We run a city metro and want wheeled guide robots for our station halls, to answer questions on fares and routes and lead passengers to gates and lifts.
Each has a head with a touch screen and two arms that gesture; our own staff will run, move and repair them.

1. Volume is 150 a year, at a price of about €15,000 each.
2. The maker is a small builder of service robots. No single tool may cost over €10,000, and two people assemble with hand tools.
3. Our wide gates clear 900 mm. The robot is at most 750 mm across with its arms down, also while turning, and at most 1,650 mm tall.
4. It weighs at most 60 kg, so that two people can lift it into a van.
5. The picture is at least 300 mm across its diagonal, with its centre 1,150 to 1,450 mm above the floor. The head turns at least 40° each way and tilts through at least 20°.
6. The arms lift at least 50° forward and carry nothing. Held back by a hand, an arm's tip presses with at most 25 N.
7. No moving joint may trap a finger. Head and arms survive a shove of 100 N.
8. It drives at 0.6 m/s or more on wet-mopped stone, over 1 in 12 ramps and 5 mm sills.
9. If power fails at full speed it stops within 0.4 m, even downhill on a wet ramp, and stays there. It must notice stairs and platform edges ahead and behind.
10. A steady sideways push of 75 N, 1 m above the floor, must not tip it.
11. It works 8 hours at a mean 60 W, on 24 V like our other machines, and recharges within 10 hours.
12. Anyone can stop it by hand. Staff can push a dead robot with 25 N, and change its battery within 15 minutes without opening the body.

# The design

**Loads to design for**

I start from a budget of 45 kg, but the detailed pieces add up to more. I therefore design for 145 N on each tyre and 215 N on the castors: 505 N, or 51.5 kg. A 1 in 12 ramp pulls with 505/12 = 42 N. A 100 N shove on the crown or an arm tip sizes the joints.

**Choices that set the layout**

| Choice | Options at the brief's limits | Taken |
|---|---|---|
| Driven axle | 150 mm behind the middle, the bumper sweeps 2 × (328 + 150) = 956 mm; at the middle, 656 mm | Middle |
| Wheel mounting | Rigid, the outer castors lift the tyres 239 × tan 2.4° = 10 mm at a ramp's foot; sprung arms give 13 mm down | Sprung |
| Base width | 750 mm would resist a 114 N push but leave 75 mm each side in the gate; 656 mm resists 90 N and leaves 122 mm | 656 mm |
| Large skins | Injection moulds break the tool limit; glass fibre laid by hand costs hours per skin; formed sheet needs one cheap tool | Formed sheet |
| Head nod | A spur drive needs a brake; a worm holds without power | Worm |

**Grip and brakes on wet stone**

Two 24 V hub motors with 165 mm tyres sit on sprung arms. At 486°/s they give 0.70 m/s. A ramp plus about 15 N of rolling drag asks 57 × 0.0825 / 2 = 2.4 N·m per wheel, against 4 rated.

Spring-applied brakes of 4 N·m pull 2 × 4 / 0.0825 = 97 N. The arm's pivot lies only 41 mm above the floor and 160 mm ahead of the axle, so each newton of braking takes just 41/160 = 0.26 N off the tyre. With friction at 0.3 the tyres still hold 81 N. Less the slope's 42 N, the wet downhill stop is 0.7² × 51.5 / (2 × 39) = 0.32 m, or 0.36 m with 50 ms of delay.

Four range sensors look down through the gap above the base and see the floor about 0.43 m ahead of the leading castor, forward and backward. Six floor sensors round the rim cover turning and creeping.

**Staying upright on a small circle**

Six rigidly mounted castors stand as far out as they can: the end ones swivel to 239 + 48 = 287 mm, and the pressed bumper reaches in to 288. The side castors stand at 202 mm, 179 with their trail turned in. The robot tips at 505 × 179 / 1,000 = 90 N.

**One column carries everything**

Chassis plate, four posts and an 8 mm deck form the base. A 100 × 60 × 3 steel box section rises from it to two 30 × 60 extrusions and a top plate. The hardest fore-and-aft push before tipping puts about 110 N·m on the column's foot: 110,000 / 18,900 mm³ = 6 MPa. The body's skins carry none of this, so a cracked torso shell can be replaced, with the ribs and sensors bonded in it, while the frame stands. Nine ribs take a foot on the base's ledge down to the chassis, since the cover hangs only 2 mm above the bumper.

**A head that can be shoved**

- Pan: a stepper of 0.55 N·m drives 18:102 teeth, for 1.5 N·m rated. The two 6807 bearings stand 26 mm apart. A shove at the crown, 370 mm above them, loads each with 37 / 0.026 = 1.4 kN, under their static rating of about 3 kN.
- Nod: I allow 4 kg with its centre up to 60 mm ahead of the axis when it looks down, 2.4 N·m against 3 rated. A clutch slips at 3.3 N·m to spare the worm, and two bars stop the head.
- Fingers: the hard jaw stays 25 mm off the torso, and hollow foam pads fill the rounded underside. The neck collar ends in a ball about the nod axis, so its gap stays between 2 and 6 mm.

**Arms that a hand can stop**

I allow 1 kg for an arm, with its centre 0.21 m below the shoulder, which needs 1.8 N·m at 60°; the drive is rated at 4. Its clutch slips at 5.5 N·m without help from software. With the arm's weight added, the tip presses with (5.5 + 1.8) / 0.415 = 18 N. A 100 N sideways shove at the tip gives 41.5 / 0.031 = 1.3 kN on each 6002 bearing, about half its static rating. Along the swing the same shove ends on the stop post, 38 mm from the axis, and loads the outer bearing with (41.5 / 0.038 − 100) × 61 / 31 = 2.0 kN, still under that rating.

**Making 150 a year without dear tools**

| Pieces | Material | Process | What it asks |
|---|---|---|---|
| 12 skins | ABS, 3 mm | Vacuum-formed, trimmed, painted | Head and torso part front and rear to leave their tools |
| Bumper halves | HDPE | Rotationally moulded | Hollow, rounded |
| Belts, ribs, ear covers, bushes | PA12 | Nylon powder printing | No tool; edges kept thick |
| Flank panels, ear rings | ABS | Laser-cut | Flat |
| Chin and nape pads | Foam | Moulded | Open bowl |
| Chassis, deck, shelves, top plate | Aluminium 6061-T6 | Laser-cut, tapped | Flat, threads in the plate |
| Swing arms, fork cheeks | Aluminium 6061-T6 | Milled | Plain outlines |
| Neck sleeve, housings | Aluminium 6061-T6 | Turned | Stepped diameters |
| Battery strap, cover ribs, sensor hangers | Aluminium 5052-H32 | Laser-cut, bent | Bend radius of one thickness |
| Uprights | Aluminium 6063-T6 | Sawn | Tapped cores |
| Pedestal | Mild steel S235 | Sawn, laser-cut, welded | Painted after welding |
| Shoulder shafts and gears | Steel C45 | Turned, gears hobbed | Blackened after cutting |

Motors, castors, battery, computers, 13.3 inch display, laser scanner and sensors are bought.

**Power, looms and repair**

A 24 V, 25 Ah pack gives 600 × 0.9 / 60 = 9 h. A 3 A charger fills it in 25/3 = 8.3 h, about 9 with the slow end of the charge. Three stop buttons, on the base, the back and the chest, cut the drives. A key frees the brakes from the pack even when the robot is switched off.

The looms rise through deck, pedestal and shelves. Head leads pass the 22 mm neck bore and arm leads the 8 mm bores of the shoulder shafts.

The base is built first, then column, shelves, neck and shoulder drives. Wheels, pan and shoulder drives are tested with the body open before the torso skins, arms and head go on; the nod is tested last. The battery leaves through a rear hatch on a tray that also carries the power board.

**Check against the brief**

1. Price: not costed. Formed skins, printed small pieces and flat plates serve it, but a priced parts list must show it before release.
2. Tools and labour: tools not costed; no piece needs an injection mould, but the forming, rotational and foam tools each have to be priced against the €10,000. Most joints are screwed or glued; dowels, bushes and the nod bearings need a small hand press.
3. Size: met, 656 mm across and 1,460 mm tall.
4. Mass: met by estimate, 51.5 kg, which is over my own 45 kg budget. Lifting: missed. There are no handles, so staff need slings under the base, and slung there it can topple. The frame needs two grips above its centre of mass; where they come through the skins and how they bear on the uprights has to be worked out.
5. Screen and head: met. The picture is 338 mm across and centred at 1,314 mm; the head turns 45° each way and tilts through 25°.
6. Arms: met, 60° and 18 N by calculation.
7. Fingers and shoves: not met at the arms, the rest to be tested. The gap between arm and body grows from about 4 mm at the flank to about 10 mm where the tip bulges inward, where only the clutch protects a finger. The whole tip, rim included, must become hollow foam like the jaw's pads, so that it yields up to 25 − 4 = 21 mm. How such a tip holds its sonars and joins the hard arm has to be worked out. So has the flat inner face above it: 217 mm below the shoulder it stands about 45 mm off the chest with the arm 45° forward, and 4 mm at rest, so a returning arm can draw a hand in.
8. Driving: speed and ramps met, with 0.70 m/s, and 57 N on the slope against at least 81 N of wet grip, or about 44 N against 50 N at its foot, where the tyres hang 10 mm low and their springs press less. Sills not met from rest in the wet, the rest to be tested: a 5 mm sill asks about 80 N, and backing over a wet one leaves no margin on 81 N, even before 15 N of rolling drag. A tyre standing against one needs a grip of √(82.5² − 77.5²) / 77.5 = 0.36, not 0.3, so the drive controller must have the robot draw back and, with the way clear, take a run-up, a routine still to be written: 50 mm gives 0.05 × (81 − 15) = 3.3 J, and lifting both tyres takes 290 × 0.005 = 1.5 J.
9. Stopping: 0.36 m by calculation, and 81 N of grip then holds it against the slope's 42 N; both to be tested, as is edge sensing.
10. Push: met, 90 N. Beyond about 40 N it leans visibly on its springs, and a person who leans on it will tip it. The base must grow to 750 mm, the bumper's moulding tolerance included, which resists up to 114 N but leaves only 75 mm each side in the gate; a leaning test must show whether it needs low ballast too. Castors, bumper, cover and floor sensors then stand up to 47 mm further out and have to be laid out anew, since a ramp's foot asks 286 × tan 2.4° = 12 of the tyres' 13 mm down, and its crest all 12 mm up. So have the four range sensors: their beams, 25° down, would pass the wider cover's edge at 244 − (357 − 158) × tan 25° = 151 mm, and that edge is 162 mm high, so they would see the cover and not the floor. The model below still lacks the wider base, the soft arms, the grips and the brakes' hand release (point 12), and all four must be in before its release.
11. Running and charging: met, 9 h each, with a new pack and the robot switched off while it charges. A shift of 8 h takes 480/540 = 89% of what a new pack gives, so one that has aged below that must be replaced.
12. Hand stop: met. With buttons on base and back alone, a person in front would have to reach round, so a third sits on the chest, 815 mm above the floor. Pushing should take about 15 N, to be tested. With an empty or failed pack it is missed: the key then frees nothing, and the locked brakes hold with up to 97 N, so they need a hand release that works without current. The battery change is to be timed, since twelve plugs must come off the board first.

Two more weak spots remain. The bumper gives only 6 mm, so near obstacles the robot must creep at 0.1 m/s. The body has no seals against a water jet, so it may not be hosed.

design.py (build123d, millimetres) builds the pieces and their assembly, and ends with product, the parts list, where each made piece names the folder of its shop programs. Its other words: bodies: what moves as one, the first standing still; joins: how the copies of a body hold; joints: a tree, each at 0 in the pose drawn; stops: copies that meet at the end of a range; couples: gears, screws, belts and cables; rolls: how it runs on the floor; springs: their two ends; cables: drawn only; order: each copy with the way it comes from, and how far; show: about six seconds of the product at work; along: threaded on before the wire is fixed; yearly: how many are made in a year; spec: the ratings, loads, sizes and flows of such a product; drives: what moves each axis; tools: tool points with their payload. Part 1 of 5:

FILE: design.py
"""Metro station guide robot: two hub motors, a head that pans and nods, two swinging arms. It faces -y; its left is +x."""
import functools
import math

from build123d import *


WALL = 3  # formed and printed shells
BOND = 0.2  # glue line behind a formed shell
SEAM = 0.8  # between two shells; head and torso part into a front and a rear half to come off their tools
LINER = 6  # from the skin to the back of a bonded strip
SIDES = (1, -1)
FRONT, REAR = -1, 1
CLEAR = {2: 2.4, 3: 3.4, 4: 4.5, 5: 5.5, 6: 6.6, 8: 9}  # clearance holes, ISO 273 medium
SINK = {3: 6.8, 4: 9, 6: 13.5}  # countersinks for ISO 10642
BACKLASH = 0.15  # of the module, off each gear: the centres may lie 0.3 close
RIVET_NUT_HOLE, RIVET_NUT_HEAD = 6, 1  # blind rivet nut M4
PIN_D, PIN_L, PIN_PLAY, PIN_DEPTH = 4, 12, 0.02, 9  # ISO 2338 dowels: pressed into a plate, and a slip fit in the piece that they locate
PIN_SLOT_W, PIN_SLOT_L, PIN_SLOT_DEPTH = PIN_D + 0.04, PIN_D + 1, 7  # the second dowel of a pair only clocks the piece, in a slot that points at the first
EDGE_BREAK = 0.4  # on the cut edges of plates too large to tumble
RIM_LAND = 1.2  # a printed dome ends in an upright rim, not a feather edge
RING_PRESS, PIN_PRESS, BUSH_PRESS = 0.01, 0.03, 0.04  # interference of a bearing ring on its shoulder, a dowel and a wrapped bush
MAGNET_D, MAGNET_T, MAGNET_GAP = 6, 3, 0.1
PAN_RANGE, NOD_RANGE, SHOULDER_RANGE, OVERRUN = [-45, 45], [-15, 10], [-20, 60], 1  # each axis meets its metal stops one overrun further
FRAME_Y = 8  # middle of pedestal, uprights and shoulders

# Base
COVER_FOOT_R, COVER_FOOT_Z = 313, 88
COVER_EDGE_R, COVER_EDGE_Z = 309.5, 162
COVER_TOP_R, COVER_TOP_Z = 243, 194
COVER_SCREWS = [(212, 0), (-212, 0), (0, 165), (56, -92), (-56, -92)]  # the last three lie under the hem
HATCH_W, HATCH_Y, HATCH_R, HATCH_GAP, HATCH_SCREWS, HATCH_TAB_Z = 220, 195, 1.6, 1, [(24, 217), (-24, 217)], (102, 146)  # opening for the battery tray
SILL_Y, SILL_W, SILL_H, GUTTER_W, SILL_LAND_T = 178, HATCH_W + 20, 10, 16, 8
JAMB_T, JAMB_LEG, JAMB_END, JAMB_KNEE = 12, (230, 246), 278, 34  # under each side of the hatch
BUMPER_IN_R, BUMPER_R, BUMPER_LOW, BUMPER_MID, BUMPER_TOP = 294, 328, 31, 65, 86
BUMPER_GAP = 8
BUMPER_SCREW_R = 304
SONAR_D, SONAR_PITCH, SONAR_HOLE, SENSOR_LIP = 16, 24, 14, 0.8
BASE_SONAR_Z, BASE_SONAR_ANGLES = 124, (-45, 0, 45)
STOP_ANGLE, STOP_Z, STOP_HOLE, STOP_FLANGE = -136, 125, 60, 68
SOCKET_ANGLE, SOCKET_HOLE, SWITCH_ANGLE, SWITCH_HOLE = 148, 16.25, 212, 20.25
RELEASE_ANGLE, RELEASE_LUG_R = 139, 11.2  # key switch that lifts the brakes, and the lug that keeps it from turning
LIDAR_Y, LIDAR_D = -136, 76
FOOT_W, FOOT_D, FOOT_T = 120, 110, 6  # pedestal foot

# Skirt
HEM = [(206, 243), (184, 298), (172, 364)]  # radius, height
HEM_FOOT, HEM_LIP_R, HEM_LIP_DRAFT = 234, 15, 5
HEM_TOP = HEM[-1][1]
HEM_OPENING_R, RING_SCREW_R = 140, 152
RING_R, RING_TOP, RING_GROOVE_Z = 173, 372, 368
EYE_Z, EYE_D, EYE_HOLE = 460, 14, 12

# Torso rows: height, half width, depth to the front, depth to the back, fullness
TORSO = [(330, 171, 171, 171, 2), (378, 171, 171, 171, 2), (415, 172, 167, 164, 2), (460, 177, 167, 155, 2), (540, 195, 186, 149, 2), (620, 220, 207, 154, 2.1),
         (700, 242, 216, 165, 2.2), (790, 258, 214, 175, 2.35), (880, 261, 206, 178, 2.38), (970, 258, 191, 170, 2.38), (1040, 254, 168, 150, 2.3),
         (1090, 244, 139, 122, 2.2), (1116, 220, 114, 98, 2.1), (1134, 158, 86, 76, 2), (1144, 58, 56, 54, 2)]
SIDE_X = 243  # flat flanks behind the arms
WAIST_Z, WAIST_ARCH_R, BELT_H, BELT_SLOPE = 647, 530, 16, 12
PANEL_W, PANEL_Z, PANEL_R = 354, 870, 50
CHEST_SONAR_X, CHEST_SONAR_Z, WELL_HOLE, WELL_DEPTH = 59, 765, 21, 6
NECK_D, NECK_HOLE = 114, 117.9  # hole saw 118, less the paint
BACK_STOP_Z, CHEST_STOP_Z, BUTTON_HOLE, STOP_DISC_T = 1010, 815, 22.5, 1  # second and third stop button, in IEC 60947-5-1 panel holes
VENTS = [(x, z) for x in range(-48, 49, 16) for z in (930, 946, 962)]  # in the back
VENT_D = 8

# Arm rows: height, front edge, back edge, crown above the rim
ARM = [(603, -52, -40, 3), (607, -68, -24, 12), (618, -81, -7, 23), (645, -92, 18, 38), (690, -97, 42, 51), (750, -96, 61, 60), (830, -90, 73, 63),
       (920, -79, 74, 57), (1000, -63, 64, 43), (1050, -48, 49, 30), (1076, -31, 33, 18), (1087, -16, 19, 9), (1090, -4, 8, 3)]
PALM = [(603, -52, -40, 3), (607, -68, -24, 11), (618, -81, -7, 18), (645, -92, 18, 19), (675, -96, 35, 11), (705, -97, 48, 4.6), (738, -96, 58, 4)]  # inner side of the tip
ARM_X, BACKING_T = 255, 4
ARM_SEAM_Z, ARM_SEAM_W, ARM_SEAM_DEPTH = 820, 2, 0.6
SHOULDER_Z = 1017
CAP_D, CAP_HOLE, CAP_RISE, CAP_DISH_D, CAP_DISH = 58, 48, 1.6, 34, 1
ARM_SONARS = [(275, 706), (270, 680)]  # x, height
HUB_PCD, HUB_BORE = 31, 8

# Head: control points (y, z) of its section at the middle, at the cheek and at the ear
HEAD_MID = [(-171, 1155), (-139, 1251), (-80, 1383), (-35, 1494), (70, 1472), (137, 1340), (153, 1180), (52, 1148), (-72, 1153)]
HEAD_CHEEK = [(-171, 1181), (-143, 1257), (-82, 1362), (-29, 1460), (48, 1442), (108, 1319), (116, 1197), (42, 1166), (-68, 1172)]
HEAD_EAR = [(-122, 1203), (-113, 1256), (-69, 1330), (-22, 1383), (36, 1372), (58, 1291), (62, 1210), (10, 1196), (-56, 1199)]
EAR_LINE = [(-122, 1201), (-113, 1256), (-69, 1334), (-32, 1389), (23, 1363), (58, 1291), (57, 1224), (8, 1204), (-56, 1197)]
EAR_INSERT = [(-83, 1240), (-78, 1266), (-57, 1306), (-41, 1332), (-12, 1319), (3, 1282), (7, 1249), (-17, 1240), (-50, 1238)]
HEAD_X = (92, 185, 196)  # where those three sections pull
EAR_X, EAR_RING_T, EAR_TOP_X, INSERT_T = 195.3, 3, 216, 5
EAR_DRAFT = math.tan(math.radians(1.2))  # each ear's seat falls away from the seam
EAR_Y, EAR_Z = -37, 1274
EAR_MAGNETS, EAR_PEGS, PEG_D = [(-52, -46), (5, 72), (60, -15)], [(-38, 10), (0, -54)], 5
DUCT_THROAT, DUCT_MOUTH, DUCT_WALL, DUCT_FOOT_W, DUCT_FOOT_H = 0.7, 0.85, 0.06, 54, 5  # sound duct; the first three are shares of the insert's outline
GRILLE_HOLE, GRILLE_PITCH = 2.5, 3.5
SCREEN_W, SCREEN_H, SCREEN_LEAN, SCREEN_Y, SCREEN_Z = 295, 165, 27, -88, 1314
SCREEN = Plane((0, SCREEN_Y, SCREEN_Z), (1, 0, 0), (0, -math.cos(math.radians(SCREEN_LEAN)), math.sin(math.radians(SCREEN_LEAN))))  # face of the glass
BROW_Z, CAMERA_X, MIC_X = 1410, 54, (-39, -15, 9)
NOD_Z = 1200
# The hard jaw is flat and stays 25 off the torso at any nod and pan
JAW_Z, JAW_RISE, JAW_HOLE, NECK_SHIFT = 1180, {FRONT: 1.2, REAR: 6}, 139.9, 7  # hole saw 140, less the paint; two cuts in each shell keep its edge 2 to 6 off the collar's ball
JAW_PAD_T, JAW_PAD_H, JAW_GAP = 8, 18.5, 3  # the pad is flat next to the neck

CHASSIS_R, CHASSIS_Z, PLATE_T = 288, 70, 6
CHASSIS_TOP = CHASSIS_Z + PLATE_T
WHEEL_D, WHEEL_W, TRACK, AXLE_D, AXLE_FLAT, AXLE_SHOULDER = 165, 50, 420, 16, 7, 22
AXLE_Z = WHEEL_D / 2
BRAKE_D, BRAKE_OUT, BRAKE_BORE = 80, 44, 12  # on the outer end of each axle
CASTORS = [*((x, y) for y in (-128, 128) for x in (202, -202)), (0, -239), (0, 239)]  # they swivel just inside a pressed bumper, and just clear of the tyres
CASTOR_PITCH, CASTOR_D, CASTOR_TRAIL, CASTOR_PLATE_T = 48, 50, 23, 2.5
PIVOT_X, PIVOT_Y, PIVOT_Z, PIVOT_D, PIVOT_L, PIVOT_SEAT, BUSH_D = 117, -160, 41, 12, 30, 10, 14  # ISO 7379 shoulder screw 12 x 40; it lies low, so that braking takes little load off the tyre
SWING_W, SWING_BAR_H, SWING_TAIL_Y, SWING_TAIL_Z, SWING_TAIL_H = PIVOT_L - 2.3, 22, 62, 75, 15
SWING_BAR_TOP = PIVOT_Z + SWING_BAR_H / 2
SWING_X = PIVOT_X + PIVOT_L / 2
BLOCK_T, BLOCK_W, BLOCK_H, BLOCK_PITCH, BLOCK_PIN_PITCH = 20, 50, 40, 24, 40
CLAMP_PITCH, CLAMP_T, CLAMP_L, CLAMP_LUG_L, CLAMP_LUG_W = 34, 8, 54, 28, 16
CLAMP_Z = AXLE_Z + AXLE_FLAT
BEAM_Y, BEAM_W, BEAM_T, BEAM_PITCH = -110, 40, 5, 24
BUMP_STOP_Y, BUMP_STOP_D, BUMP_STOP_TIP, BUMP_STOP_H, BUMP_STOP_STUD = -60, 20, 16.8, 10, 15
ARM_WELL_Y = (-42, 68)
SPRING_Y, SPRING_D, SPRING_WIRE, SPRING_FREE, SPRING_COILS, SPRING_SEAT = 48, 22, 2.5, 133, 16, 3  # 145 N on each tyre, 215 N on the castors
DECK_T = 8
DECK_TOP = COVER_TOP_Z - WALL
DECK_Z = DECK_TOP - DECK_T
SPRING_Z = SWING_TAIL_Z - SPRING_SEAT
SPRING_L = DECK_Z - SPRING_SEAT - SPRING_Z
POSTS, POST_D = [(x, FRAME_Y + y) for x in (102, -102) for y in (-70, 70)], 20
BATTERY_W, BATTERY_D, BATTERY_H = 180, 220, 70
GUARD_W, GUARD_D, GUARD_T, GUARD_PITCH = 176, 230, 2, (200, 76)
TRAY_W, TRAY_T, TRAY_NOSE, TRAY_TAIL, STUD_D, STUD_HEAD_T = BATTERY_W + 2, 5, -140, 262, 8, 3
TRAY_TOP, TRAY_TONGUE_W, TRAY_TONGUE_L = CHASSIS_TOP + TRAY_T, 110, 19
TRAY_STUDS, TRAY_SCREWS = [(s * 60, TRAY_NOSE + STUD_D) for s in SIDES], [(s * 45, TRAY_TAIL - 9) for s in SIDES]
PAD_W, PAD_T, PAD_SQUEEZE, PAD_X = 40, 5, 0.3, 60  # foam under the strap
STRAP_W, STRAP_T, STRAP_FOOT, STRAP_SCREW_X = 50, 2, 138, 128
STRAP_H = BATTERY_H + PAD_T * (1 - PAD_SQUEEZE)
STRAP_SCREWS = [(s * STRAP_SCREW_X, y) for s in SIDES for y in (-14, 14)]
BUFFER_R, BUFFER_ANGLES, BUFFER_D = 276, (-80, -23, 23, 80), 20
CARRIER_IN_R, CARRIER_R, CARRIER_T, CARRIER_TOP, CARRIER_END = 295, 311, 2, BUMPER_LOW - RIVET_NUT_HEAD, 24
CLIFF_R, CLIFF_ANGLES, CLIFF_PITCH, CLIFF_SOCKET = 276, (13.5, 71, 166.5), 37, 7  # floor sensors round the rim, for turning and creeping
FEELER_R, FEELER_ANGLE, FEELER_PITCH, FEELER_T, FEELER_BACK, FEELER_REACH = 263, 34, 25.4, 17.5, 15, 30.8  # bumper switches; each plunger is set 0.4 off the bumper
UNDER_T, FEELER_SLOTS, FEELER_SETTING = 4, [(15, 20), (15, -20)], 4  # plates under the chassis; a switch is set along the slots
RIB_ANGLES = (0, 34, -34, 64, -64, 90, -90, 128, -128)  # ribs under the base cover
RIB_T, RIB_FOOT, RIB_TOP, RIB_FLANGE, RIB_ASIDE, RIB_SCREW_R = 3, (262, 286), (228, 303), 22, 15, (268, 280)
FOOT_SCREWS = [(x, y) for x in (40, -40) for y in (-44, 44)]
LIDAR_SCREWS = [(x, y) for x in (20, -20) for y in (-20, 20)]
STOP_SINK, STOP_FLOOR = 22, 2
GROMMET_D, FEELER_LEAD_X, FEELER_LEAD_Y = 16, 103, 200
LOOM_W, LOOM_D, LOOM_WALL = 80, 42, 1.5  # cable way through deck, pedestal and shelves

TUBE_W, TUBE_D, TUBE_WALL = 100, 60, 3
FLOOR_R, FLOOR_T = 162, 4
FLOOR_TOP = HEM_TOP - WALL
TUBE_L = FLOOR_TOP - FLOOR_T - DECK_TOP - FOOT_T
UPRIGHT_X, GRID = 80, 30  # 30 x 60 profile, slot 8
UPRIGHT_SCREWS = [(s * UPRIGHT_X, FRAME_Y + k * GRID / 2) for s in SIDES for k in SIDES]
SHELF_T, WAIST_SHELF_TOP, CHEST_SHELF_TOP, YOKE_Z = 4, 630, 845, SHOULDER_Z + 50
YOKE_TOP = YOKE_Z + PLATE_T
ANGLE_LEG, ANGLE_T, ANGLE_L, ANGLE_HOLE = 30, 4, 50, 18
SHELF_SCREWS = [(s * (UPRIGHT_X + GRID / 2 + ANGLE_HOLE), FRAME_Y + k * GRID / 2) for s in SIDES for k in SIDES]
LUG_T = 5
TAB_L, TAB_W, TAB_T, TAB_Z, TOP_TAB_X = 20, 14, 2, (935, 1005), 110
TONGUE = 6  # of a belt, behind each shell
BELT_SCREWS = {FRONT: [(60, -145), (-60, -145)], REAR: [(60, 127), (-60, 127)]}
DRIVER_HOLE = 12  # in the chest shelf, over each of them
BIB_SCREWS, STRAP_TOP_SCREWS = [(90, -152), (-90, -152)], [(156, -56), (-156, -56)]
PANEL_SCREWS = [(53, 14), (-53, 14)]
BACK_CLEATS, NAPE_CLEATS = [(s * 92, 140, CHEST_SHELF_TOP) for s in SIDES], [(s * 112, 72, YOKE_TOP) for s in SIDES]
BOSS_D, BOSS_BORE, BOSS_FLOOR = 14, 8, 4  # screw wells in the back
FLANK_X, FLANK_T = SIDE_X + 0.5, 3
CLEAT_LEG, CLEAT_W, CLEAT_T, CLEAT_HOLE, CLEAT_PITCH = 26, 30, 3, 18, 16
FLANK_SCREW_Z = (CHEST_SHELF_TOP + CLEAT_HOLE, YOKE_Z - CLEAT_HOLE)
CLEAT_SCREWS = [(s * (FLANK_X - CLEAT_HOLE), FRAME_Y + k * CLEAT_PITCH / 2) for s in SIDES for k in SIDES]
BACK_SCREWS, NAPE_SCREWS = ([(x + k * CLEAT_PITCH / 2, y - CLEAT_HOLE) for x, y, _ in cleats for k in SIDES] for cleats in (BACK_CLEATS, NAPE_CLEATS))
FAN_AT, FAN_PITCH = (170, FRAME_Y), 50
DROP_ANGLES, DROP_DIP = (18, -18, 162, -162), 25  # range sensors inside the hem; each sees the floor 430 ahead of the leading castor
DROP_W, DROP_H, DROP_D, DROP_PITCH, DROP_EAR_T = 35, 21.2, 13.5, 30, 4
HANGER_R, HANGER_L, HANGER_TAB, HANGER_W, HANGER_T, HANGER_HOLES = 153, 88, 31, 36, 2.5, [(134, 9), (134, -9)]

# Bought boxes: width, depth, height, place
UNITS = {"Wheel driver": (130, 44, 70, (0, -178, CHASSIS_Z)), "Converter": (74, 74, 32, (0, -90, FLOOR_TOP)), "Navigation computer": (100, 70, 35, (0, 87, FLOOR_TOP)),
         "Sonar controller": (90, 60, 22, (0, -85, WAIST_SHELF_TOP)), "Computer": (150, 100, 45, (0, -82, CHEST_SHELF_TOP))}
EAR_T, EAR_OUT = 2, 7  # their mounting ears
BOARDS = {"Power board": (150, 90, (0, 197, TRAY_TOP)), "Joint board": (150, 76, (0, 81, CHEST_SHELF_TOP))}
BOARD_T, BOARD_LIFT, BOARD_STUD = 1.6, 10, 4
POWER_PLUGS = {"battery": (-62, -14), "switch": (-23, -14), "wheels": (62, -14), "joints": (62, 20), "logic": (-14, 36), "charge": (-40, 36),
               "base stop": (4, 38), "back stop": (20, 38), "halt": (36, 38), "enable": (48, 38), "release": (-61, 19), "right brake": (-60, 38), "left brake": (59, 38)}
JOINT_PLUGS = {"supply": (-56, -29), "right motor": (-38, -30), "nod motor": (-20, -30), "left motor": (-2, -30), "pan motor": (24, -30), "usb": (-75, 7),
               "right encoder": (-52, 30), "nod sensor": (-32, 30), "left encoder": (-12, 30), "pan encoder": (10, 30), "fan": (32, 30), "enable": (50, 30)}

# Shoulder drive, along x from the centre line
SHOULDER_BEARING = (15, 32, 9)  # 6002
SHOULDER_MODULE, SHOULDER_TEETH, GEAR_W = 1.5, (24, 48), 8
SHOULDER_CENTRES = SHOULDER_MODULE * sum(SHOULDER_TEETH) / 2
BRACKET_X, BRACKET_T, BRACKET_FLANGE = 186, 5, 40
BRACKET_SCREWS = [(BRACKET_X - 22, y) for y in (-26, 6, 38)]
HOUSING_L, HOUSING_D, HOUSING_PILOT, HOUSING_FLANGE, HOUSING_FLANGE_T, HOUSING_PCD, LIP = 42, 50, 40, 68, 5, 59, 2
SHOULDER_SPACER_L = HOUSING_L - LIP - 2 * SHOULDER_BEARING[2]
ENCODER_PCD, ENCODER_T, ENCODER_HUB = 41, 7, 8
ARM_STOP_R, ARM_STOP_D = 38, 12  # a post below the axis, in a slot of the arm's backing
ARM_SOCKET_H, ARM_PLUG_L = 4, 12
HUB_X, HUB_D, HUB_T, HUB_PILOT_L, CLAMP_RING_T = ARM_X - BACKING_T, 42, 6, 3.5, 3
SHAFT_END_X, SHAFT_THREAD_L, SHAFT_FLATS, SHAFT_FLATS_L = 159, 9.5, 12, 25
KEYED_PLAY = 0.04  # across a broached bore
COLLAR_L, FRICTION_T, PRESSURE_T, DISC_SPRING_H, CLUTCH_D = 5, 1, 2, 1.1, 36
GEAR_X = BRACKET_X + LIP - COLLAR_L - PRESSURE_T - FRICTION_T - GEAR_W
STANDOFF_L, STANDOFF_STUD, MOTOR_PLATE_T = 25, 6, 3
MOTOR_X = BRACKET_X - STANDOFF_L - MOTOR_PLATE_T
STANDOFFS = [(y, z) for y in (-14, 14) for z in (-23, 23)]
GEARMOTOR_PCD, GEARMOTOR_BOSS = 28, 22
PINION_HUB_L = 7

PAN_BEARING, NOD_BEARING = (35, 47, 7), (15, 24, 5)  # 6807, 6802
PAN_MODULE, PAN_TEETH = 1, (18, 102)
PAN_CENTRES = PAN_MODULE * sum(PAN_TEETH) / 2
SUPPORT_D, SUPPORT_H, SUPPORT_PILOT, SUPPORT_PCD, RETAINER_T = 66, 34, 50, 57, 2
PAN_SPACER_L = SUPPORT_H - 1 - 2 * PAN_BEARING[2]
PAN_GEAR_TOP, PAN_HUB_D, PAN_HUB_L = YOKE_TOP + 1 - PAN_SPACER_L, 50, 8
SLEEVE_Z, SLEEVE_BORE, SLEEVE_THREAD_L, SLEEVE_FLANGE, SLEEVE_PCD, FORK_Z = 1028, 22, 11.5, 48, 36, 1124
FORK_TOP, COLLAR_TOP, COLLAR_SCREW_Y, SHROUD_R, SHROUD_NOTCH = FORK_Z + PLATE_T, 1190, 45, 75, 62
SHROUD_LIP_X, SHROUD_LIP_TOP = 50, 1201  # between the head arms the ball rises as far as the jaw's edge does
NEMA_PITCH, NEMA_PILOT = 31, 22  # NEMA 17 face
PAN_STOP_R, YOKE_LEADS, DOWEL_D, DOWEL_L = 40, (52, 52), 8, 24
KEY_W, KEY_L, KEY_SEAT, KEYWAY_DEPTH, KEY_Z = 5, 12, 3, 2.3, PAN_GEAR_TOP - GEAR_W  # DIN 6885 A 5 x 5, which the sleeve's wall has room for
PAN_RING, PAN_READER_X, PAN_READER_W, PAN_READER_H, PAN_READER_SCREWS = (39, 64, 2), (22, 44), 28, 9.4, [(39, 10), (39, -10)]
CHEEK_X, CHEEK_T, CHEEK_W, CHEEK_RISE, CHEEK_PITCH, CHEEK_PIN_PITCH, CHEEK_RELIEF = 25, 8.5, 44, 43, 16, 34, 21
WORM_BOSS, WORM_SHAFT, WORM_FLAT = 13, 8, 7
WORM_HOLES = [(y, z) for z in (-13, 35) for y in (-15, 15)]
HEAD_ARM_X, HEAD_ARM_T, HEAD_ARM_R = 54, GEAR_W, 19
NOD_PIN_X, NOD_HUB_X, NOD_HUB_D, NOD_HUB_TAIL, NOD_SCREW_X, NOD_ABUTMENT = 22, 28.5, 22, 25, 37.5, 17.5
NOD_RELIEF_D, NOD_RELIEF_DEPTH = 8.5, 34  # drilled from the hub's tail, so that the broached D bore is only two diameters long
NOD_SPRING_H = 1.55  # each of two disc springs in series: 410 N
STOP_BAR_D, STOP_BAR_RISE = 12, 30  # the bars meet the cheeks so far above the nod axis

DISPLAY_W, DISPLAY_H, DISPLAY_T, DISPLAY_DROP, SCREEN_PLATE_T = 306, 180, 12, 2, 3
VESA = 100  # VESA MIS-D
SCREEN_ARM_SCREWS = (-50, -15, 20)
STRUTS = [(y, z) for y in (-11, 11) for z in (1232, 1322)]  # from the head arms to the ears
STRUT_L = 130
SPEAKER_CUT, SPEAKER_PITCH, SPEAKER_ROOM = 48, 42, 67
CAMERA_HOLE, CAMERA_DEPTH, MIC_HOLE, MIC_DEPTH = 14.25, 18, 6.1, 5.5
AUDIO_W, AUDIO_D, AUDIO_H, AUDIO_Y, AUDIO_PITCH = 60, 18, 10, 52, 52  # microphone interface

UP = (Align.CENTER, Align.CENTER, Align.MIN)
DOWN = (Align.CENTER, Align.CENTER, Align.MAX)


# ---------------------------------------------------------------- skins

def through(rows):
    """A smooth curve through the rows, as a function of 0 to 1 along it."""
    steps = [math.hypot(b[0] - a[0], max(abs(q - p) for p, q in zip(a[1:], b[1:]))) for a, b in zip(rows, rows[1:])]
    rates = [[(q - p) / h for p, q in zip(a, b)] for a, b, h in zip(rows, rows[1:], steps)]
    slopes = [*rates, rates[-1]]
    for _ in range(30):  # even curvature across each row
        for k in range(1, len(rates)):
            g, h = steps[k - 1], steps[k]
            slopes[k] = [(h * (3 * p - a) + g * (3 * q - b)) / (2 * (g + h)) for p, q, a, b in zip(rates[k - 1], rates[k], slopes[k - 1], slopes[k + 1])]

    def at(v):
        s, k = v * sum(steps), 0
        while k < len(steps) - 1 and s > steps[k]:
            s, k = s - steps[k], k + 1
        t, h = s / steps[k], steps[k]
        return [(1 + 2 * t) * (1 - t) ** 2 * a + t * (1 - t) ** 2 * h * p + t * t * (3 - 2 * t) * b + t * t * (t - 1) * h * q for a, b, p, q in zip(rows[k], rows[k + 1], slopes[k], slopes[k + 1])]
    return at


def solve(rising, low=0.0, high=1.0):
    """Where a rising function passes zero."""
    for _ in range(30):
        mid = (low + high) / 2
        low, high = (mid, high) if rising(mid) < 0 else (low, mid)
    return mid


def loop(points, u):
    """The closed cubic B-spline of the control points, u from 0 to 1."""
    k, t = divmod(u % 1 * len(points), 1)
    weights = ((1 - t) ** 3, 3 * t ** 3 - 6 * t * t + 4, -3 * t ** 3 + 3 * t * t + 3 * t + 1, t ** 3)
    return [sum(w * points[(int(k) + i - 1) % len(points)][c] for i, w in enumerate(weights)) / 6 for c in (0, 1)]


torso_row, arm_row, palm_row = through(TORSO), through(ARM), through(PALM)


def torso_skin(u, v):
    """u runs round from the left flank over the back, v upward."""
    z, half, front, back, n = torso_row(v)
    c, s = math.cos(2 * math.pi * u), math.sin(2 * math.pi * u)
    k = (abs(c) ** n + abs(s) ** n) ** (-1 / n)
    return Vector(half * k * c, (back if s > 0 else front) * k * s, z)


def head_skin(u, v):
    """u runs round from the chin under the jaw, v from the right ear to the left."""
    rows = list(zip(HEAD_X, (HEAD_MID, HEAD_CHEEK, HEAD_EAR)))
    rows = [(-x, points) for x, points in rows[::-1]] + rows
    return sum((Vector(x, *loop(points, -u)) * (math.comb(5, i) * v ** i * (1 - v) ** (5 - i)) for i, (x, points) in enumerate(rows)), Vector())


def lens(row, u):
    z, front, back, crown = row
    return Vector(ARM_X + crown * math.cos(2 * math.pi * u), (front + back) / 2 + (back - front) / 2 * math.sin(2 * math.pi * u), z)


def arm_skin(u, v):
    return lens(arm_row(v), u + 0.5)


def palm_skin(u, v):
    z, front, back, crown = palm_row(v)
    return lens((z, front, back, crown - RIM_LAND), u) - Vector(RIM_LAND, 0, 0)


def outward(skin, u, v, e=1e-4):
    return (skin(u + e, v) - skin(u - e, v)).normalized().cross((skin(u, v + e) - skin(u, v - e)).normalized()).normalized()


def closed(points):
    return Wire([Edge.make_spline([Vector(p) for p in points], periodic=True, parameters=list(range(len(points) + 1)))])


def lofted(skin, depth, around, along, axis, seam=0.0, span=(0, 1)):
    """The solid that lies depth under a skin. Its two end sections are flat, square to the axis."""
    wires, axis = [], Vector(axis)
    for j in range(along + 1):
        v = span[0] + (span[1] - span[0]) * j / along
        turns = [seam + i / around for i in range(around)]
        points = [skin(u, v) - outward(skin, u, v) * depth if depth else skin(u, v) for u in turns]
        if j in (0, along):
            level = sum(p.dot(axis) for p in points) / around
            ways = [(skin(u, v + 1e-4) - skin(u, v - 1e-4)).normalized() for u in turns]
            points = [p + w * ((level - p.dot(axis)) / w.dot(axis)) for p, w in zip(points, ways)]
        wires.append(closed(points))
    return Solid.make_loft(wires)


def torso_level(z):
    return solve(lambda v: torso_row(v)[0] - z)


@functools.cache
def torso_body(depth, face, low=TORSO[0][0], high=TORSO[-1][0]):
    span = torso_level(low), torso_level(high)
    return lofted(torso_skin, depth, 40, max(round((span[1] - span[0]) * 52), 5), (0, 0, 1), -face / 4, span)


@functools.cache
def head_body(depth, face):
    return lofted(head_skin, depth, 36, 20, (1, 0, 0), 5 / 12 if face == FRONT else -1 / 6)


@functools.cache
def arm_body(depth):
    margin = 0.0004 * depth
    return lofted(arm_skin, depth, 32, 56, (0, 0, 1), span=(margin, 1 - margin))


def on_torso(x, z, face):
    """The plane that touches the torso there."""
    v = torso_level(z)
    u = face * solve(lambda u: x - torso_skin(face * u, v).X, 0, 0.5)
    return Plane(torso_skin(u, v), torso_skin(u + 1e-4, v) - torso_skin(u - 1e-4, v), outward(torso_skin, u, v))


def on_face(x, above):
    """The plane that touches the face at x, where a rising function of the point passes zero."""
    v = solve(lambda v: head_skin(0, v).X - x)
    u = -solve(lambda u: above(head_skin(-u, v)), 0, 0.35)
    return Plane(head_skin(u, v), z_dir=outward(head_skin, u, v))


def on_arm(x, z, side):
    v = solve(lambda v: arm_row(v)[0] - z)
    u = solve(lambda u: arm_skin(u, v).X - x, 0.25, 0.5)
    p, n = arm_skin(u, v), outward(arm_skin, u, v)
    return Plane((side * p.X, p.Y, p.Z), z_dir=(side * n.X, n.Y, n.Z))


def polar(r, angle):
    """x and y at an angle from straight ahead, positive to the robot's left."""
    return r * math.sin(math.radians(angle)), -r * math.cos(math.radians(angle))


def on_cover(angle, z):
    lean = (COVER_FOOT_R - COVER_EDGE_R) / (COVER_EDGE_Z - COVER_FOOT_Z)
    return Plane((*polar(COVER_FOOT_R - lean * (z - COVER_FOOT_Z), angle), z), (*polar(1, angle + 90), 0), (*polar(1, angle), lean))


def on_top_seam(x, side):
    u, v = (1 - side) / 4, solve(lambda v: x - torso_row(v)[1], torso_level(SHOULDER_Z))
    return Plane(torso_skin(u, v), (0, 1, 0), outward(torso_skin, u, v))


def well_axes(cleats):
    """On the thread of each cleat, facing the back."""
    return [Plane((x, y, z + CLEAT_HOLE), z_dir=(0, 1, 0)) for x, y, z in cleats]


BASE_SONARS = [on_cover(a, BASE_SONAR_Z + k * SONAR_PITCH) for a in BASE_SONAR_ANGLES for k in (0, 1)]
CHEST_SONARS = [on_torso(s * CHEST_SONAR_X, CHEST_SONAR_Z + k * SONAR_PITCH, FRONT) for s in SIDES for k in (0, 1)]
TIP_SONARS = {s: [on_arm(x, z, s) for x, z in ARM_SONARS] for s in SIDES}
EYE = on_torso(0, EYE_Z, FRONT)
STOP, SOCKET, SWITCH, RELEASE = (on_cover(a, STOP_Z) for a in (STOP_ANGLE, SOCKET_ANGLE, SWITCH_ANGLE, RELEASE_ANGLE))
COVER_HOLES = [*((p, SONAR_HOLE) for p in BASE_SONARS), (SOCKET, SOCKET_HOLE), (SWITCH, SWITCH_HOLE), (STOP, STOP_HOLE),
               (Plane(RELEASE.location * Pos(0, RELEASE_LUG_R)), CLEAR[4]), (RELEASE, BUTTON_HOLE)]
BACK_STOP, CHEST_STOP = on_torso(0, BACK_STOP_Z, REAR), on_torso(0, CHEST_STOP_Z, FRONT)
BACK_HOLES = [*((on_torso(x, z, REAR), VENT_D) for x, z in VENTS), (BACK_STOP, BUTTON_HOLE)]
WELL_MOUTHS = [Plane(on_torso(p.origin.X, p.origin.Z, REAR).origin, z_dir=p.z_dir).offset(-WALL / 2) for p in well_axes(BACK_CLEATS + NAPE_CLEATS)]


def pins(holes, reach=8):
    """Cutters for holes through a shell."""
    return [Solid.make_cylinder(d / 2, 2 * reach, plane.offset(-reach)) for plane, d in holes]


def arch(rise):
    """All under the waist's arch, lifted by rise, seen from the front."""
    with BuildSketch() as under:
        with Locations((0, WAIST_Z + rise - WAIST_ARCH_R)):
            Circle(WAIST_ARCH_R)
    return under.sketch


def bib(grow):
    """The chest panel seen from the front."""
    with BuildSketch() as outline:
        with Locations((0, PANEL_Z - grow)):
            RectangleRounded(PANEL_W + 2 * grow, 400, PANEL_R + grow, align=(Align.CENTER, Align.MIN))
    return outline.sketch


def band(low, high, half=SIDE_X):
    with BuildSketch() as strip:
        with Locations((0, (low + high) / 2)):
            Rectangle(2 * half, high - low)
    return strip.sketch


def toward(face, outline, start=SEAM / 2):
    """A front-view outline drawn out from the middle seam to the front or the back."""
    return Solid.extrude(Plane.XZ.offset(-face * start) * outline.faces()[0], (0, face * 300, 0))


# ---------------------------------------------------------------- base shells

def cover_section(depth, foot=COVER_FOOT_Z):
    with BuildSketch() as section:
        lean = (COVER_FOOT_R - COVER_EDGE_R) / (COVER_EDGE_Z - COVER_FOOT_Z)
        half = [(COVER_FOOT_R + lean * COVER_FOOT_Z, 0), (COVER_EDGE_R, COVER_EDGE_Z), (COVER_TOP_R, COVER_TOP_Z)]
        Polygon(*half, *((-r, z) for r, z in half[::-1]), align=None)
        fillet(section.vertices().filter_by_position(Axis.Y, 1, COVER_TOP_Z), 7)
        if depth:
            offset(amount=-depth)
        with Locations((0, foot)):
            Rectangle(400, 200, align=Align.MIN, mode=Mode.INTERSECT)
    return Plane.XZ * section.sketch


def cover_wall():
    with BuildPart() as wall:
        revolve(cover_section(0), Axis.Z)
        revolve(cover_section(WALL), Axis.Z, mode=Mode.SUBTRACT)
    return wall.part


def make_base_cover():
    with BuildPart() as cover:
        add(cover_wall())
        with BuildSketch():
            with Locations((0, HATCH_Y)):
                RectangleRounded(HATCH_W, COVER_FOOT_R, HATCH_R, align=(Align.CENTER, Align.MIN))
        extrude(amount=COVER_TOP_Z, mode=Mode.SUBTRACT)
        with BuildSketch(Plane.XY.offset(COVER_TOP_Z)):
            with Locations((0, FRAME_Y)):
                RectangleRounded(FOOT_W + 6, FOOT_D + 6, 12)
            with Locations((0, LIDAR_Y)):
                Circle(LIDAR_D / 2 + 2)
            with Locations(*COVER_SCREWS):
                Circle(CLEAR[4] / 2)
        extrude(amount=-WALL, mode=Mode.SUBTRACT)
        add(pins(COVER_HOLES), mode=Mode.SUBTRACT)
    return cover.part


def make_base_hatch():
    """Opens on the fuses, the power board's plugs and the battery tray."""
    with BuildPart() as hatch:
        add(cover_wall())
        with Locations((0, HATCH_Y + HATCH_GAP)):
            Box(HATCH_W - 2 * HATCH_GAP, COVER_FOOT_R, 2 * COVER_TOP_Z, align=(Align.CENTER, Align.MIN, Align.MIN), mode=Mode.INTERSECT)
        with Locations(*[(x, y, COVER_TOP_Z) for x, y in HATCH_SCREWS]):
            Hole(CLEAR[4] / 2)
    return hatch.part


def make_hatch_sill():
    """A gutter under the hatch's seam, which leads spills off to both sides of the tray, and two jambs that stand on the chassis and carry the edges of cover and hatch."""
    (x, y), _ = HATCH_SCREWS
    (near, far), start, foot = JAMB_LEG, HATCH_Y + GUTTER_W / 2, CHASSIS_TOP - DECK_TOP
    with BuildPart() as jambs:
        with BuildSketch(*[Plane.YZ.offset(s * HATCH_W / 2) for s in SIDES]):
            Polygon((start, 1), (start, -SILL_H), (near, -JAMB_KNEE), (near, foot), (far, foot), (far, far - JAMB_END - JAMB_KNEE), (JAMB_END, -JAMB_KNEE), (JAMB_END, 1), align=None)
        extrude(amount=JAMB_T / 2, both=True)
        revolve(Pos(0, 0, -DECK_TOP) * cover_section(WALL, CHASSIS_Z), Axis.Z, mode=Mode.INTERSECT)
    with BuildPart() as sill:
        add([block(-SILL_W / 2, SILL_W / 2, SILL_Y, HATCH_Y, -WALL, 0), block(-x - 10, x + 10, HATCH_Y, y + 8, -SILL_LAND_T, 0)])
        with Locations((0, HATCH_Y)):
            Box(SILL_W, GUTTER_W + 2 * WALL, SILL_H, align=DOWN)
            Box(SILL_W, GUTTER_W, SILL_H - WALL, align=DOWN, mode=Mode.SUBTRACT)
        add(jambs.part)
        with BuildSketch(Plane.XY.offset(-SILL_LAND_T)), Locations(*HATCH_SCREWS):
            RegularPolygon(3.6, 6, major_radius=False)  # ISO 4032 M4
        extrude(amount=3.2, mode=Mode.SUBTRACT)
        with Locations(*HATCH_SCREWS):
            Hole(CLEAR[4] / 2)
    return sill.part


def bumper_body(depth):
    with BuildPart() as body:
        with BuildSketch(Plane.XZ) as section:
            with BuildLine():
                Polyline((BUMPER_R - 16, BUMPER_TOP), (BUMPER_IN_R + 0.5, BUMPER_TOP), (BUMPER_IN_R, BUMPER_MID), (BUMPER_IN_R + 1, BUMPER_LOW), (BUMPER_R - 17, BUMPER_LOW))
                TangentArc((BUMPER_R, BUMPER_MID), (BUMPER_R - 17, BUMPER_LOW), tangent=(0, -1))
                TangentArc((BUMPER_R, BUMPER_MID), (BUMPER_R - 16, BUMPER_TOP), tangent=(0, 1))
            make_face()
            rows = section.vertices().group_by(Axis.Y)
            fillet(rows[0] + rows[-1], 6)
            if depth:
                offset(amount=-depth)
        revolve(axis=Axis.Z)
        split(bisect_by=Plane.XZ.offset(BUMPER_GAP / 2 + depth))
        fillet(body.faces().filter_by(Plane.XZ).edges(), 5 - depth)
    return body.part


def make_bumper():
    with BuildPart() as bumper:
        add(bumper_body(0))
        add(bumper_body(WALL), mode=Mode.SUBTRACT)
        with Locations(*[(*polar(BUMPER_SCREW_R, a), BUMPER_LOW) for a in BUFFER_ANGLES]):
            Cylinder(RIVET_NUT_HOLE / 2, 4 * WALL, mode=Mode.SUBTRACT)
    return bumper.part


def hem_section(depth, foot=HEM_FOOT):
    with BuildSketch() as section:
        with BuildLine():
            flare = ThreePointArc(*HEM)
            lip = PolarLine(flare @ 0, 30, HEM_LIP_DRAFT - 90)
            Polyline(lip @ 1, (-20, (lip @ 1).Y), (-20, HEM_TOP), HEM[-1])
        make_face()
        fillet(section.vertices().group_by(Axis.Y)[-1].sort_by(Axis.X)[-1], 5)
        fillet(section.vertices().sort_by_distance(HEM[0])[0], HEM_LIP_R)
        if depth:
            offset(amount=-depth)
        with Locations((0, foot)):
            Rectangle(300, 200, align=Align.MIN, mode=Mode.INTERSECT)
    return Plane.XZ * section.sketch


def make_skirt_hem():
    with BuildPart() as hem:
        revolve(hem_section(0), Axis.Z)
        revolve(hem_section(WALL), Axis.Z, mode=Mode.SUBTRACT)
        with BuildSketch(Plane.XY.offset(HEM_TOP)):
            Circle(HEM_OPENING_R)
            with PolarLocations(RING_SCREW_R, 4, 45):
                Circle(CLEAR[4] / 2)
        extrude(amount=-WALL, mode=Mode.SUBTRACT)
    return hem.part


def make_trim_ring():
    """Clamps the hem on the torso floor; its groove takes the feet of the lower shells."""
    skin, inner = TORSO[0][1], RING_SCREW_R - 7
    with BuildPart() as ring:
        with BuildSketch(Plane.XZ):
            Polygon((inner, HEM_TOP), (RING_R, HEM_TOP), (RING_R, RING_TOP), (skin + 0.7, RING_TOP), (skin + 0.7, RING_GROOVE_Z), (skin - WALL - 0.4, RING_GROOVE_Z),
                    (skin - WALL - 0.4, RING_TOP), (skin - WALL - 1.5, RING_TOP + 3), (skin - LINER, RING_TOP + 3), (skin - LINER, HEM_TOP + WALL), (inner, HEM_TOP + WALL), align=None)
        revolve(axis=Axis.Z)
        with Locations((0, 0, HEM_TOP)), PolarLocations(RING_SCREW_R, 4, 45):
            Hole(CLEAR[4] / 2)
    return ring.part


# ---------------------------------------------------------------- torso shells

LOWER_SPAN, UPPER_SPAN, PANEL_SPAN, BELT_SPAN = (TORSO[0][0], 690), (570, TORSO[-1][0]), (815, TORSO[-1][0]), (560, 700)


def lower_shell(face):
    with BuildPart() as shell:
        add(torso_body(0, face, *LOWER_SPAN))
        add(toward(face, band(RING_GROOVE_Z + BOND, WAIST_Z + 1) & arch(-SEAM / 2)), mode=Mode.INTERSECT)
        add(torso_body(WALL, face, *LOWER_SPAN), mode=Mode.SUBTRACT)
        if face == FRONT:
            add(pins([(EYE, EYE_HOLE)]), mode=Mode.SUBTRACT)
    return shell.part


def make_lower_front_shell():
    return lower_shell(FRONT)


def make_lower_rear_shell():
    return lower_shell(REAR)


def upper_shell(face, outline, span, holes=()):
    with BuildPart() as shell:
        add(torso_body(0, face, *span))
        add(toward(face, outline), mode=Mode.INTERSECT)
        add(torso_body(WALL, face, *span), mode=Mode.SUBTRACT)
        with Locations((0, 0, TORSO[-1][0])):
            Cylinder(NECK_HOLE / 2, 60, mode=Mode.SUBTRACT)
        if holes:
            add([*pins(holes), *(Solid.extrude(Plane.YZ.offset(s * FLANK_X) * flank_opening(), (-8 * s, 0, 0)) for s in SIDES)], mode=Mode.SUBTRACT)
    return shell.part


def make_upper_front_shell():
    return upper_shell(FRONT, band(580, NOD_Z) - arch(BELT_H + SEAM / 2) - bib(SEAM / 2), UPPER_SPAN, [(CHEST_STOP, BUTTON_HOLE), *((p, WELL_HOLE) for p in CHEST_SONARS)])


def make_upper_rear_shell():
    return upper_shell(REAR, band(580, NOD_Z) - arch(BELT_H + SEAM / 2), UPPER_SPAN, BACK_HOLES + [(p, BOSS_BORE) for p in WELL_MOUTHS])


def make_chest_panel():
    return upper_shell(FRONT, bib(-SEAM / 2), PANEL_SPAN)


def make_sonar_well():
    """Sinks a sonar into the chest."""
    barrel, lip, seat = (WELL_HOLE - BOND) / 2, WELL_HOLE / 2 + 1, (SONAR_HOLE + BOND) / 2
    with BuildPart() as well:
        with BuildSketch(Plane.XZ):
            Polygon((seat, -WELL_DEPTH - WALL), (barrel - 0.5, -WELL_DEPTH - WALL), (barrel, -WELL_DEPTH), (barrel, 0), (lip, 0), (lip, 1), (barrel - 1, 1),
                    (SONAR_D / 2 + BOND, -WELL_DEPTH), (seat, -WELL_DEPTH), align=None)
        revolve(axis=Axis.Z)
    return well.part


def flank_outline(x=SIDE_X):
    """Where a flat flank cuts the torso, as (y, z)."""
    widest = torso_level(PANEL_Z)
    low, high = solve(lambda v: torso_row(v)[1] - x, 0, widest), solve(lambda v: x - torso_row(v)[1], widest, 1)
    points = []
    for k in range(36):
        z, half, front, back, n = torso_row(low + (high - low) * (1 - math.cos(math.pi * k / 18)) / 2)
        points.append(((back if k < 18 else -front) * max(1 - (x / half) ** n, 0) ** (1 / n) * bool(k % 18), z))
    return points


def flank_opening():
    """Behind a flank panel: it takes the feather edge off the shells."""
    return Face(closed(flank_outline(SIDE_X + WALL / 2)))


# ---------------------------------------------------------------- arms

def arm_patch(depth, z, reach):
    """A short length of the arm about a height."""
    return lofted(arm_skin, depth, 32, 8, (0, 0, 1), span=[solve(lambda v: arm_row(v)[0] - z - k * reach) for k in (-1, 1)])


def arm_half(depth):
    """The outer half of the arm, with the groove of the seam line across it."""
    with BuildPart() as seam:
        with Locations((ARM_X, 0, ARM_SEAM_Z)):
            Box(200, 240, ARM_SEAM_W + 0.8 * depth)
        add(arm_patch(depth + ARM_SEAM_DEPTH, ARM_SEAM_Z, 20), mode=Mode.SUBTRACT)
    with BuildPart() as half:
        add(arm_body(depth))
        split(bisect_by=Plane.YZ.offset(ARM_X + BOND / 2 - depth / WALL))
        add(seam.part, mode=Mode.SUBTRACT)
    return half.part


def arm_shell(side):
    with BuildPart() as shell:
        add(arm_half(0))
        add(arm_half(WALL), mode=Mode.SUBTRACT)
        with Locations(Plane.YZ.offset(ARM_X + 10)), Locations((FRAME_Y, SHOULDER_Z)):
            Cylinder(CAP_HOLE / 2, 60, align=UP, mode=Mode.SUBTRACT)  # way in to the hub screws
        add(pins([(p, SONAR_HOLE) for p in TIP_SONARS[1]]), mode=Mode.SUBTRACT)
        if side < 0:
            mirror(about=Plane.YZ, mode=Mode.REPLACE)
    return shell.part


def make_left_arm_shell():
    return arm_shell(1)


def make_right_arm_shell():
    return arm_shell(-1)


def stop_slot(r, d, travel):
    """The arc in which a stop pin runs."""
    with BuildSketch() as slot:
        SlotArc(Edge.make_three_point_arc(*[polar(r, a) for a in (travel[0], 0, travel[1])]), d + 2 * r * math.radians(OVERRUN))
    return slot.sketch


def make_arm_backing():
    start = solve(lambda v: arm_row(v)[0] - PALM[-1][0] - BOND)
    rows = [arm_row(start + (1 - start) * math.sin(math.pi * k / 32)) for k in range(15)]
    with BuildPart() as backing:
        with BuildSketch():
            with BuildLine():
                rim = Spline(*[(r[2] - FRAME_Y, r[0] - SHOULDER_Z) for r in rows], *[(r[1] - FRAME_Y, r[0] - SHOULDER_Z) for r in rows[::-1]])
                Line(rim @ 1, rim @ 0)
            make_face()
            Circle(HUB_BORE / 2 + 2, mode=Mode.SUBTRACT)
            with PolarLocations(HUB_PCD / 2, 4, 45):
                Circle(CLEAR[4] / 2, mode=Mode.SUBTRACT)
            add(stop_slot(ARM_STOP_R, ARM_STOP_D, SHOULDER_RANGE), mode=Mode.SUBTRACT)
        extrude(amount=BACKING_T)
    return backing.part


def palm(side):
    with BuildPart() as tip:
        add(lofted(palm_skin, 0, 32, 20, (0, 0, 1)))
        split(bisect_by=Plane.YZ.offset(ARM_X - BOND / 4 - RIM_LAND), keep=Keep.BOTTOM)
        extrude(tip.faces().filter_by(Plane.YZ)[0], RIM_LAND)
        add(lofted(lambda u, v: lens([a + b for a, b in zip(palm_row(v), (1, 7, -7, -WALL))], u), 0, 32, 12, (0, 0, 1), span=(0.2, 0.75)), mode=Mode.SUBTRACT)
        if side < 0:
            mirror(about=Plane.YZ, mode=Mode.REPLACE)
    return tip.part


def make_left_palm():
    return palm(1)


def make_right_palm():
    return palm(-1)


def cap_legs(side):
    """On the heads of the two upper hub screws."""
    return [across(side * (ARM_X + CLAMP_RING_T + 4 + MAGNET_GAP), FRAME_Y + side * y, SHOULDER_Z + z, side) for y, z in circle_of(HUB_PCD)[:2]]


def shoulder_cap(side):
    """A dished lid that follows the arm's crown, with a spigot in the access hole and two legs whose magnets hold on the hub screws."""
    crown, dish, seat, foot = (arm_patch(depth, SHOULDER_Z, CAP_D * 0.7) for depth in (-CAP_RISE, CAP_DISH - CAP_RISE, -BOND, WALL + 1))
    with BuildPart() as cap:
        axis = Plane((ARM_X + 5, FRAME_Y, SHOULDER_Z), (0, 1, 0), (1, 0, 0))
        with Locations(axis):
            Cylinder(CAP_D / 2, 60, align=UP)
        add(seat, mode=Mode.SUBTRACT)
        with Locations(axis):
            Cylinder(CAP_HOLE / 2 - 0.1, 60, align=UP)
        add(crown, mode=Mode.INTERSECT)
        add([foot, rod(axis, CAP_DISH_D, 0, 60) - dish], mode=Mode.SUBTRACT)
        add([(rod(p, MAGNET_D + 4, 0, 60) & seat).solid() for p in cap_legs(1)])
        add([rod(p, MAGNET_D + BOND, 0, MAGNET_T) for p in cap_legs(1)], mode=Mode.SUBTRACT)
        if side < 0:
            mirror(about=Plane.YZ, mode=Mode.REPLACE)
    return cap.part


def make_left_shoulder_cap():
    return shoulder_cap(1)


def make_right_shoulder_cap():
    return shoulder_cap(-1)

# ---------------------------------------------------------------- ears

def ear_outline(blend=0.0, shrink=1.0):
    """Between the ear line (0) and the insert (1), about the ear's middle."""
    pairs = [(loop(EAR_LINE, -k / 27), loop(EAR_INSERT, -k / 27)) for k in range(27)]
    return Face(closed([[(a + (b - a) * blend - c) * shrink for a, b, c in zip(p, q, (EAR_Y, EAR_Z))] for p, q in pairs]))


def ear_cover(side):
    """A duct stands on the ear ring round the loudspeaker and flares to the grille; the rest of the hollow is shut off."""
    rise = EAR_TOP_X - EAR_X - EAR_RING_T
    dome = [(0, 0.05), (0.4, 0.24), (0.75, 0.56), (1, 0.97)]  # share of the rise, blend
    duct = [(0, DUCT_THROAT), (rise, DUCT_MOUTH)]
    with BuildPart() as hollow:
        loft([Plane.XY.offset(h * (rise - 2.5)) * ear_outline(b, 0.94) for h, b in dome])
        with Locations(*EAR_MAGNETS, *EAR_PEGS):
            Cylinder(MAGNET_D / 2 + 2, rise, align=UP, mode=Mode.SUBTRACT)
        loft([Plane.XY.offset(z) * ear_outline(1, share + DUCT_WALL) for z, share in duct], mode=Mode.SUBTRACT)
        Box(DUCT_FOOT_W + 4, DUCT_FOOT_W + 4, DUCT_FOOT_H + 2, align=UP, mode=Mode.SUBTRACT)
    with BuildPart() as cover:
        loft([Plane.XY.offset(max(h * rise, RIM_LAND)) * ear_outline(b) for h, b in dome])
        extrude(cover.faces().sort_by(Axis.Z)[0], RIM_LAND)
        add(hollow.part, mode=Mode.SUBTRACT)
        loft([Plane.XY.offset(z) * ear_outline(1, share) for z, share in duct], mode=Mode.SUBTRACT)
        Box(DUCT_FOOT_W, DUCT_FOOT_W, DUCT_FOOT_H, align=UP, mode=Mode.SUBTRACT)
        with Locations(*EAR_MAGNETS):
            Cylinder((MAGNET_D + BOND) / 2, MAGNET_T + MAGNET_GAP, align=UP, mode=Mode.SUBTRACT)
        with Locations(*EAR_PEGS):
            Cylinder(PEG_D / 2, EAR_RING_T - 0.4, align=DOWN)
        chamfer(cover.edges().group_by(Axis.Z)[0], 0.6)
        if side < 0:
            mirror(about=Plane.XY, mode=Mode.REPLACE)
    return cover.part


def make_left_ear_cover():
    return ear_cover(1)


def make_right_ear_cover():
    return ear_cover(-1)


def make_ear_insert():
    """The loudspeaker's grille: pierced all over the duct's mouth."""
    field = ear_outline(1, DUCT_MOUTH - DUCT_WALL / 2)
    holes = [spot for spot in HexLocations(GRILLE_PITCH / 2, 25, 27) if field.is_inside(spot.position)]
    with BuildPart() as insert:
        extrude(ear_outline(1), INSERT_T, dir=(0, 0, 1))
        fillet(insert.faces().filter_by(Plane.XY).edges(), 1.2)
        with Locations(*holes):
            Hole(GRILLE_HOLE / 2)
    return insert.part


def make_ear_ring():
    """The dark line round the ear; it is also the loudspeaker's baffle."""
    with BuildPart() as ring:
        extrude(ear_outline(), EAR_RING_T, dir=(0, 0, 1))
        Hole(SPEAKER_CUT / 2)
        with GridLocations(SPEAKER_PITCH, SPEAKER_PITCH, 2, 2):
            Hole(CLEAR[3] / 2)
        with Locations(*[(y - EAR_Y, z - EAR_Z) for y, z in STRUTS]):
            Hole(CLEAR[4] / 2)
        with Locations(*EAR_MAGNETS):
            Hole((MAGNET_D + BOND) / 2)
        with Locations(*EAR_PEGS):
            Hole(PEG_D / 2 + 0.3)
    return ring.part


# ---------------------------------------------------------------- head shells

def across(x, y=0.0, z=0.0, side=1):
    """A plane square to x, with its own y upward."""
    return Plane((x, y, z), (0, side, 0), (side, 0, 0))


def rod(plane, d, start, end):
    return Solid.make_cylinder(d / 2, end - start, plane.offset(start))


def block(x0, x1, y0, y1, z0, z1):
    return Solid.make_box(abs(x1 - x0), abs(y1 - y0), abs(z1 - z0), Plane((min(x0, x1), min(y0, y1), min(z0, z1))))


LENS, *MICS = (on_face(x, lambda p: p.Z - BROW_Z) for x in (CAMERA_X, *MIC_X))
CAMERA = Plane(LENS.origin, SCREEN.x_dir, SCREEN.z_dir)
JAWS = {face: Plane(Pos(0, 0, JAW_Z) * Rot(face * rise, 0, 0)) for face, rise in JAW_RISE.items()}
NECK_BORES = {face: [Plane((s * NECK_SHIFT, face * NECK_SHIFT, JAW_Z), z_dir=(0, 0, -1)) for s in SIDES] for face in JAWS}
FACE_HOLES = [(CAMERA, CAMERA_HOLE), *((p, MIC_HOLE) for p in MICS), *((across(s * EAR_X, EAR_Y, EAR_Z, s), SPEAKER_ROOM) for s in SIDES)]
STRUT_HOLES = {face: [(across(s * EAR_X, y, z, s), CLEAR[4]) for s in SIDES for y, z in STRUTS if y * face > 0] for face in (FRONT, REAR)}


def between_ears(face, depth, start):
    """One half of the head's room: from the seam, between the two ear seats and over the jaw."""
    half = [(EAR_X - depth - y * EAR_DRAFT, y) for y in (start, 200)]
    corners = [(x, face * y, FORK_Z) for x, y in [*half, *((-x, y) for x, y in half[::-1])]]
    return Solid.extrude(Face(Wire.make_polygon(corners)), (0, 0, 360)).split(JAWS[face].offset(depth))


def window_outline():
    """Where the screen's edges come through the face, seen from the front."""
    def edge(x, y):
        p = on_face(x * SCREEN_W / 2, lambda p: SCREEN.to_local_coords(p).Y - y * SCREEN_H / 2).origin
        return x * SCREEN_W / 2, p.Z
    with BuildSketch() as window:
        with BuildLine():
            top, bottom = (ThreePointArc(*[edge(x, y) for x in (-1, 0, 1)]) for y in SIDES)
            Line(top @ 0, bottom @ 0)
            Line(top @ 1, bottom @ 1)
        make_face()
        fillet(window.vertices(), 3.2)
    return window.sketch


def head_shell(face, openings):
    with BuildPart() as room:
        add(head_body(WALL, face))
        add(between_ears(face, WALL, -1), mode=Mode.INTERSECT)
    with BuildPart() as shell:
        add(head_body(0, face))
        add(between_ears(face, 0, SEAM / 4), mode=Mode.INTERSECT)
        add(room.part, mode=Mode.SUBTRACT)
        add([*(rod(p, JAW_HOLE, -20, 5) for p in NECK_BORES[face]), *openings], mode=Mode.SUBTRACT)
    return shell.part


def make_face_shell():
    return head_shell(FRONT, [toward(FRONT, window_outline()), *pins(FACE_HOLES + STRUT_HOLES[FRONT])])


def make_skull_shell():
    return head_shell(REAR, pins(STRUT_HOLES[REAR]))


def jaw_pad(face):
    """Half a bowl of soft self-skinning foam, flush with the shell. Only its rim is bonded, so it folds away over a finger and lets it out again; z is square to the jaw."""
    with BuildPart() as pad:
        add(head_body(0, face))
        split(bisect_by=Plane((0, face * SEAM / 4, 0), z_dir=(0, face, 0)))
        split(bisect_by=JAWS[face].offset(-BOND / 2), keep=Keep.BOTTOM)
        split(bisect_by=JAWS[face].offset(-JAW_PAD_H))
        add(head_body(JAW_PAD_T, face), mode=Mode.SUBTRACT)
        with Locations((0, 0, NOD_Z)):
            Sphere(SHROUD_R + JAW_GAP, mode=Mode.SUBTRACT)
        add(JAWS[face].location.inverse() * pad.part.solid(), mode=Mode.REPLACE)
    return pad.part


def make_chin_pad():
    return jaw_pad(FRONT)


def make_nape_pad():
    return jaw_pad(REAR)


def make_screen_bezel():
    """Lines the window from the shell down to the glass, and seats camera and microphones in the brow; z is square to the screen."""
    camera, *mics = (Plane(SCREEN.location.inverse() * p.location) for p in (CAMERA, *MICS))
    with BuildPart() as bezel:
        with BuildSketch(Plane.XY.offset(1)):
            RectangleRounded(SCREEN_W + 20, SCREEN_H + 14, 10)
            Rectangle(SCREEN_W, SCREEN_H, mode=Mode.SUBTRACT)
        extrude(amount=30)
        add([rod(camera, CAMERA_HOLE + 4, -CAMERA_DEPTH - 2, 0), block(MIC_X[0] - 7, CAMERA_X, SCREEN_H / 2 + 5, camera.origin.Y + 6, 12, 30)])
        add(SCREEN.location.inverse() * head_body(WALL + BOND, FRONT), mode=Mode.INTERSECT)
        add([rod(camera, CAMERA_HOLE, -CAMERA_DEPTH, 0), *(rod(p, MIC_HOLE + BOND, -MIC_DEPTH, 0) for p in mics)], mode=Mode.SUBTRACT)
        add([rod(camera, 11, -30, 0), *(rod(p, 4.5, -30, 0) for p in mics)], mode=Mode.SUBTRACT)  # ways for their leads
    return bezel.part
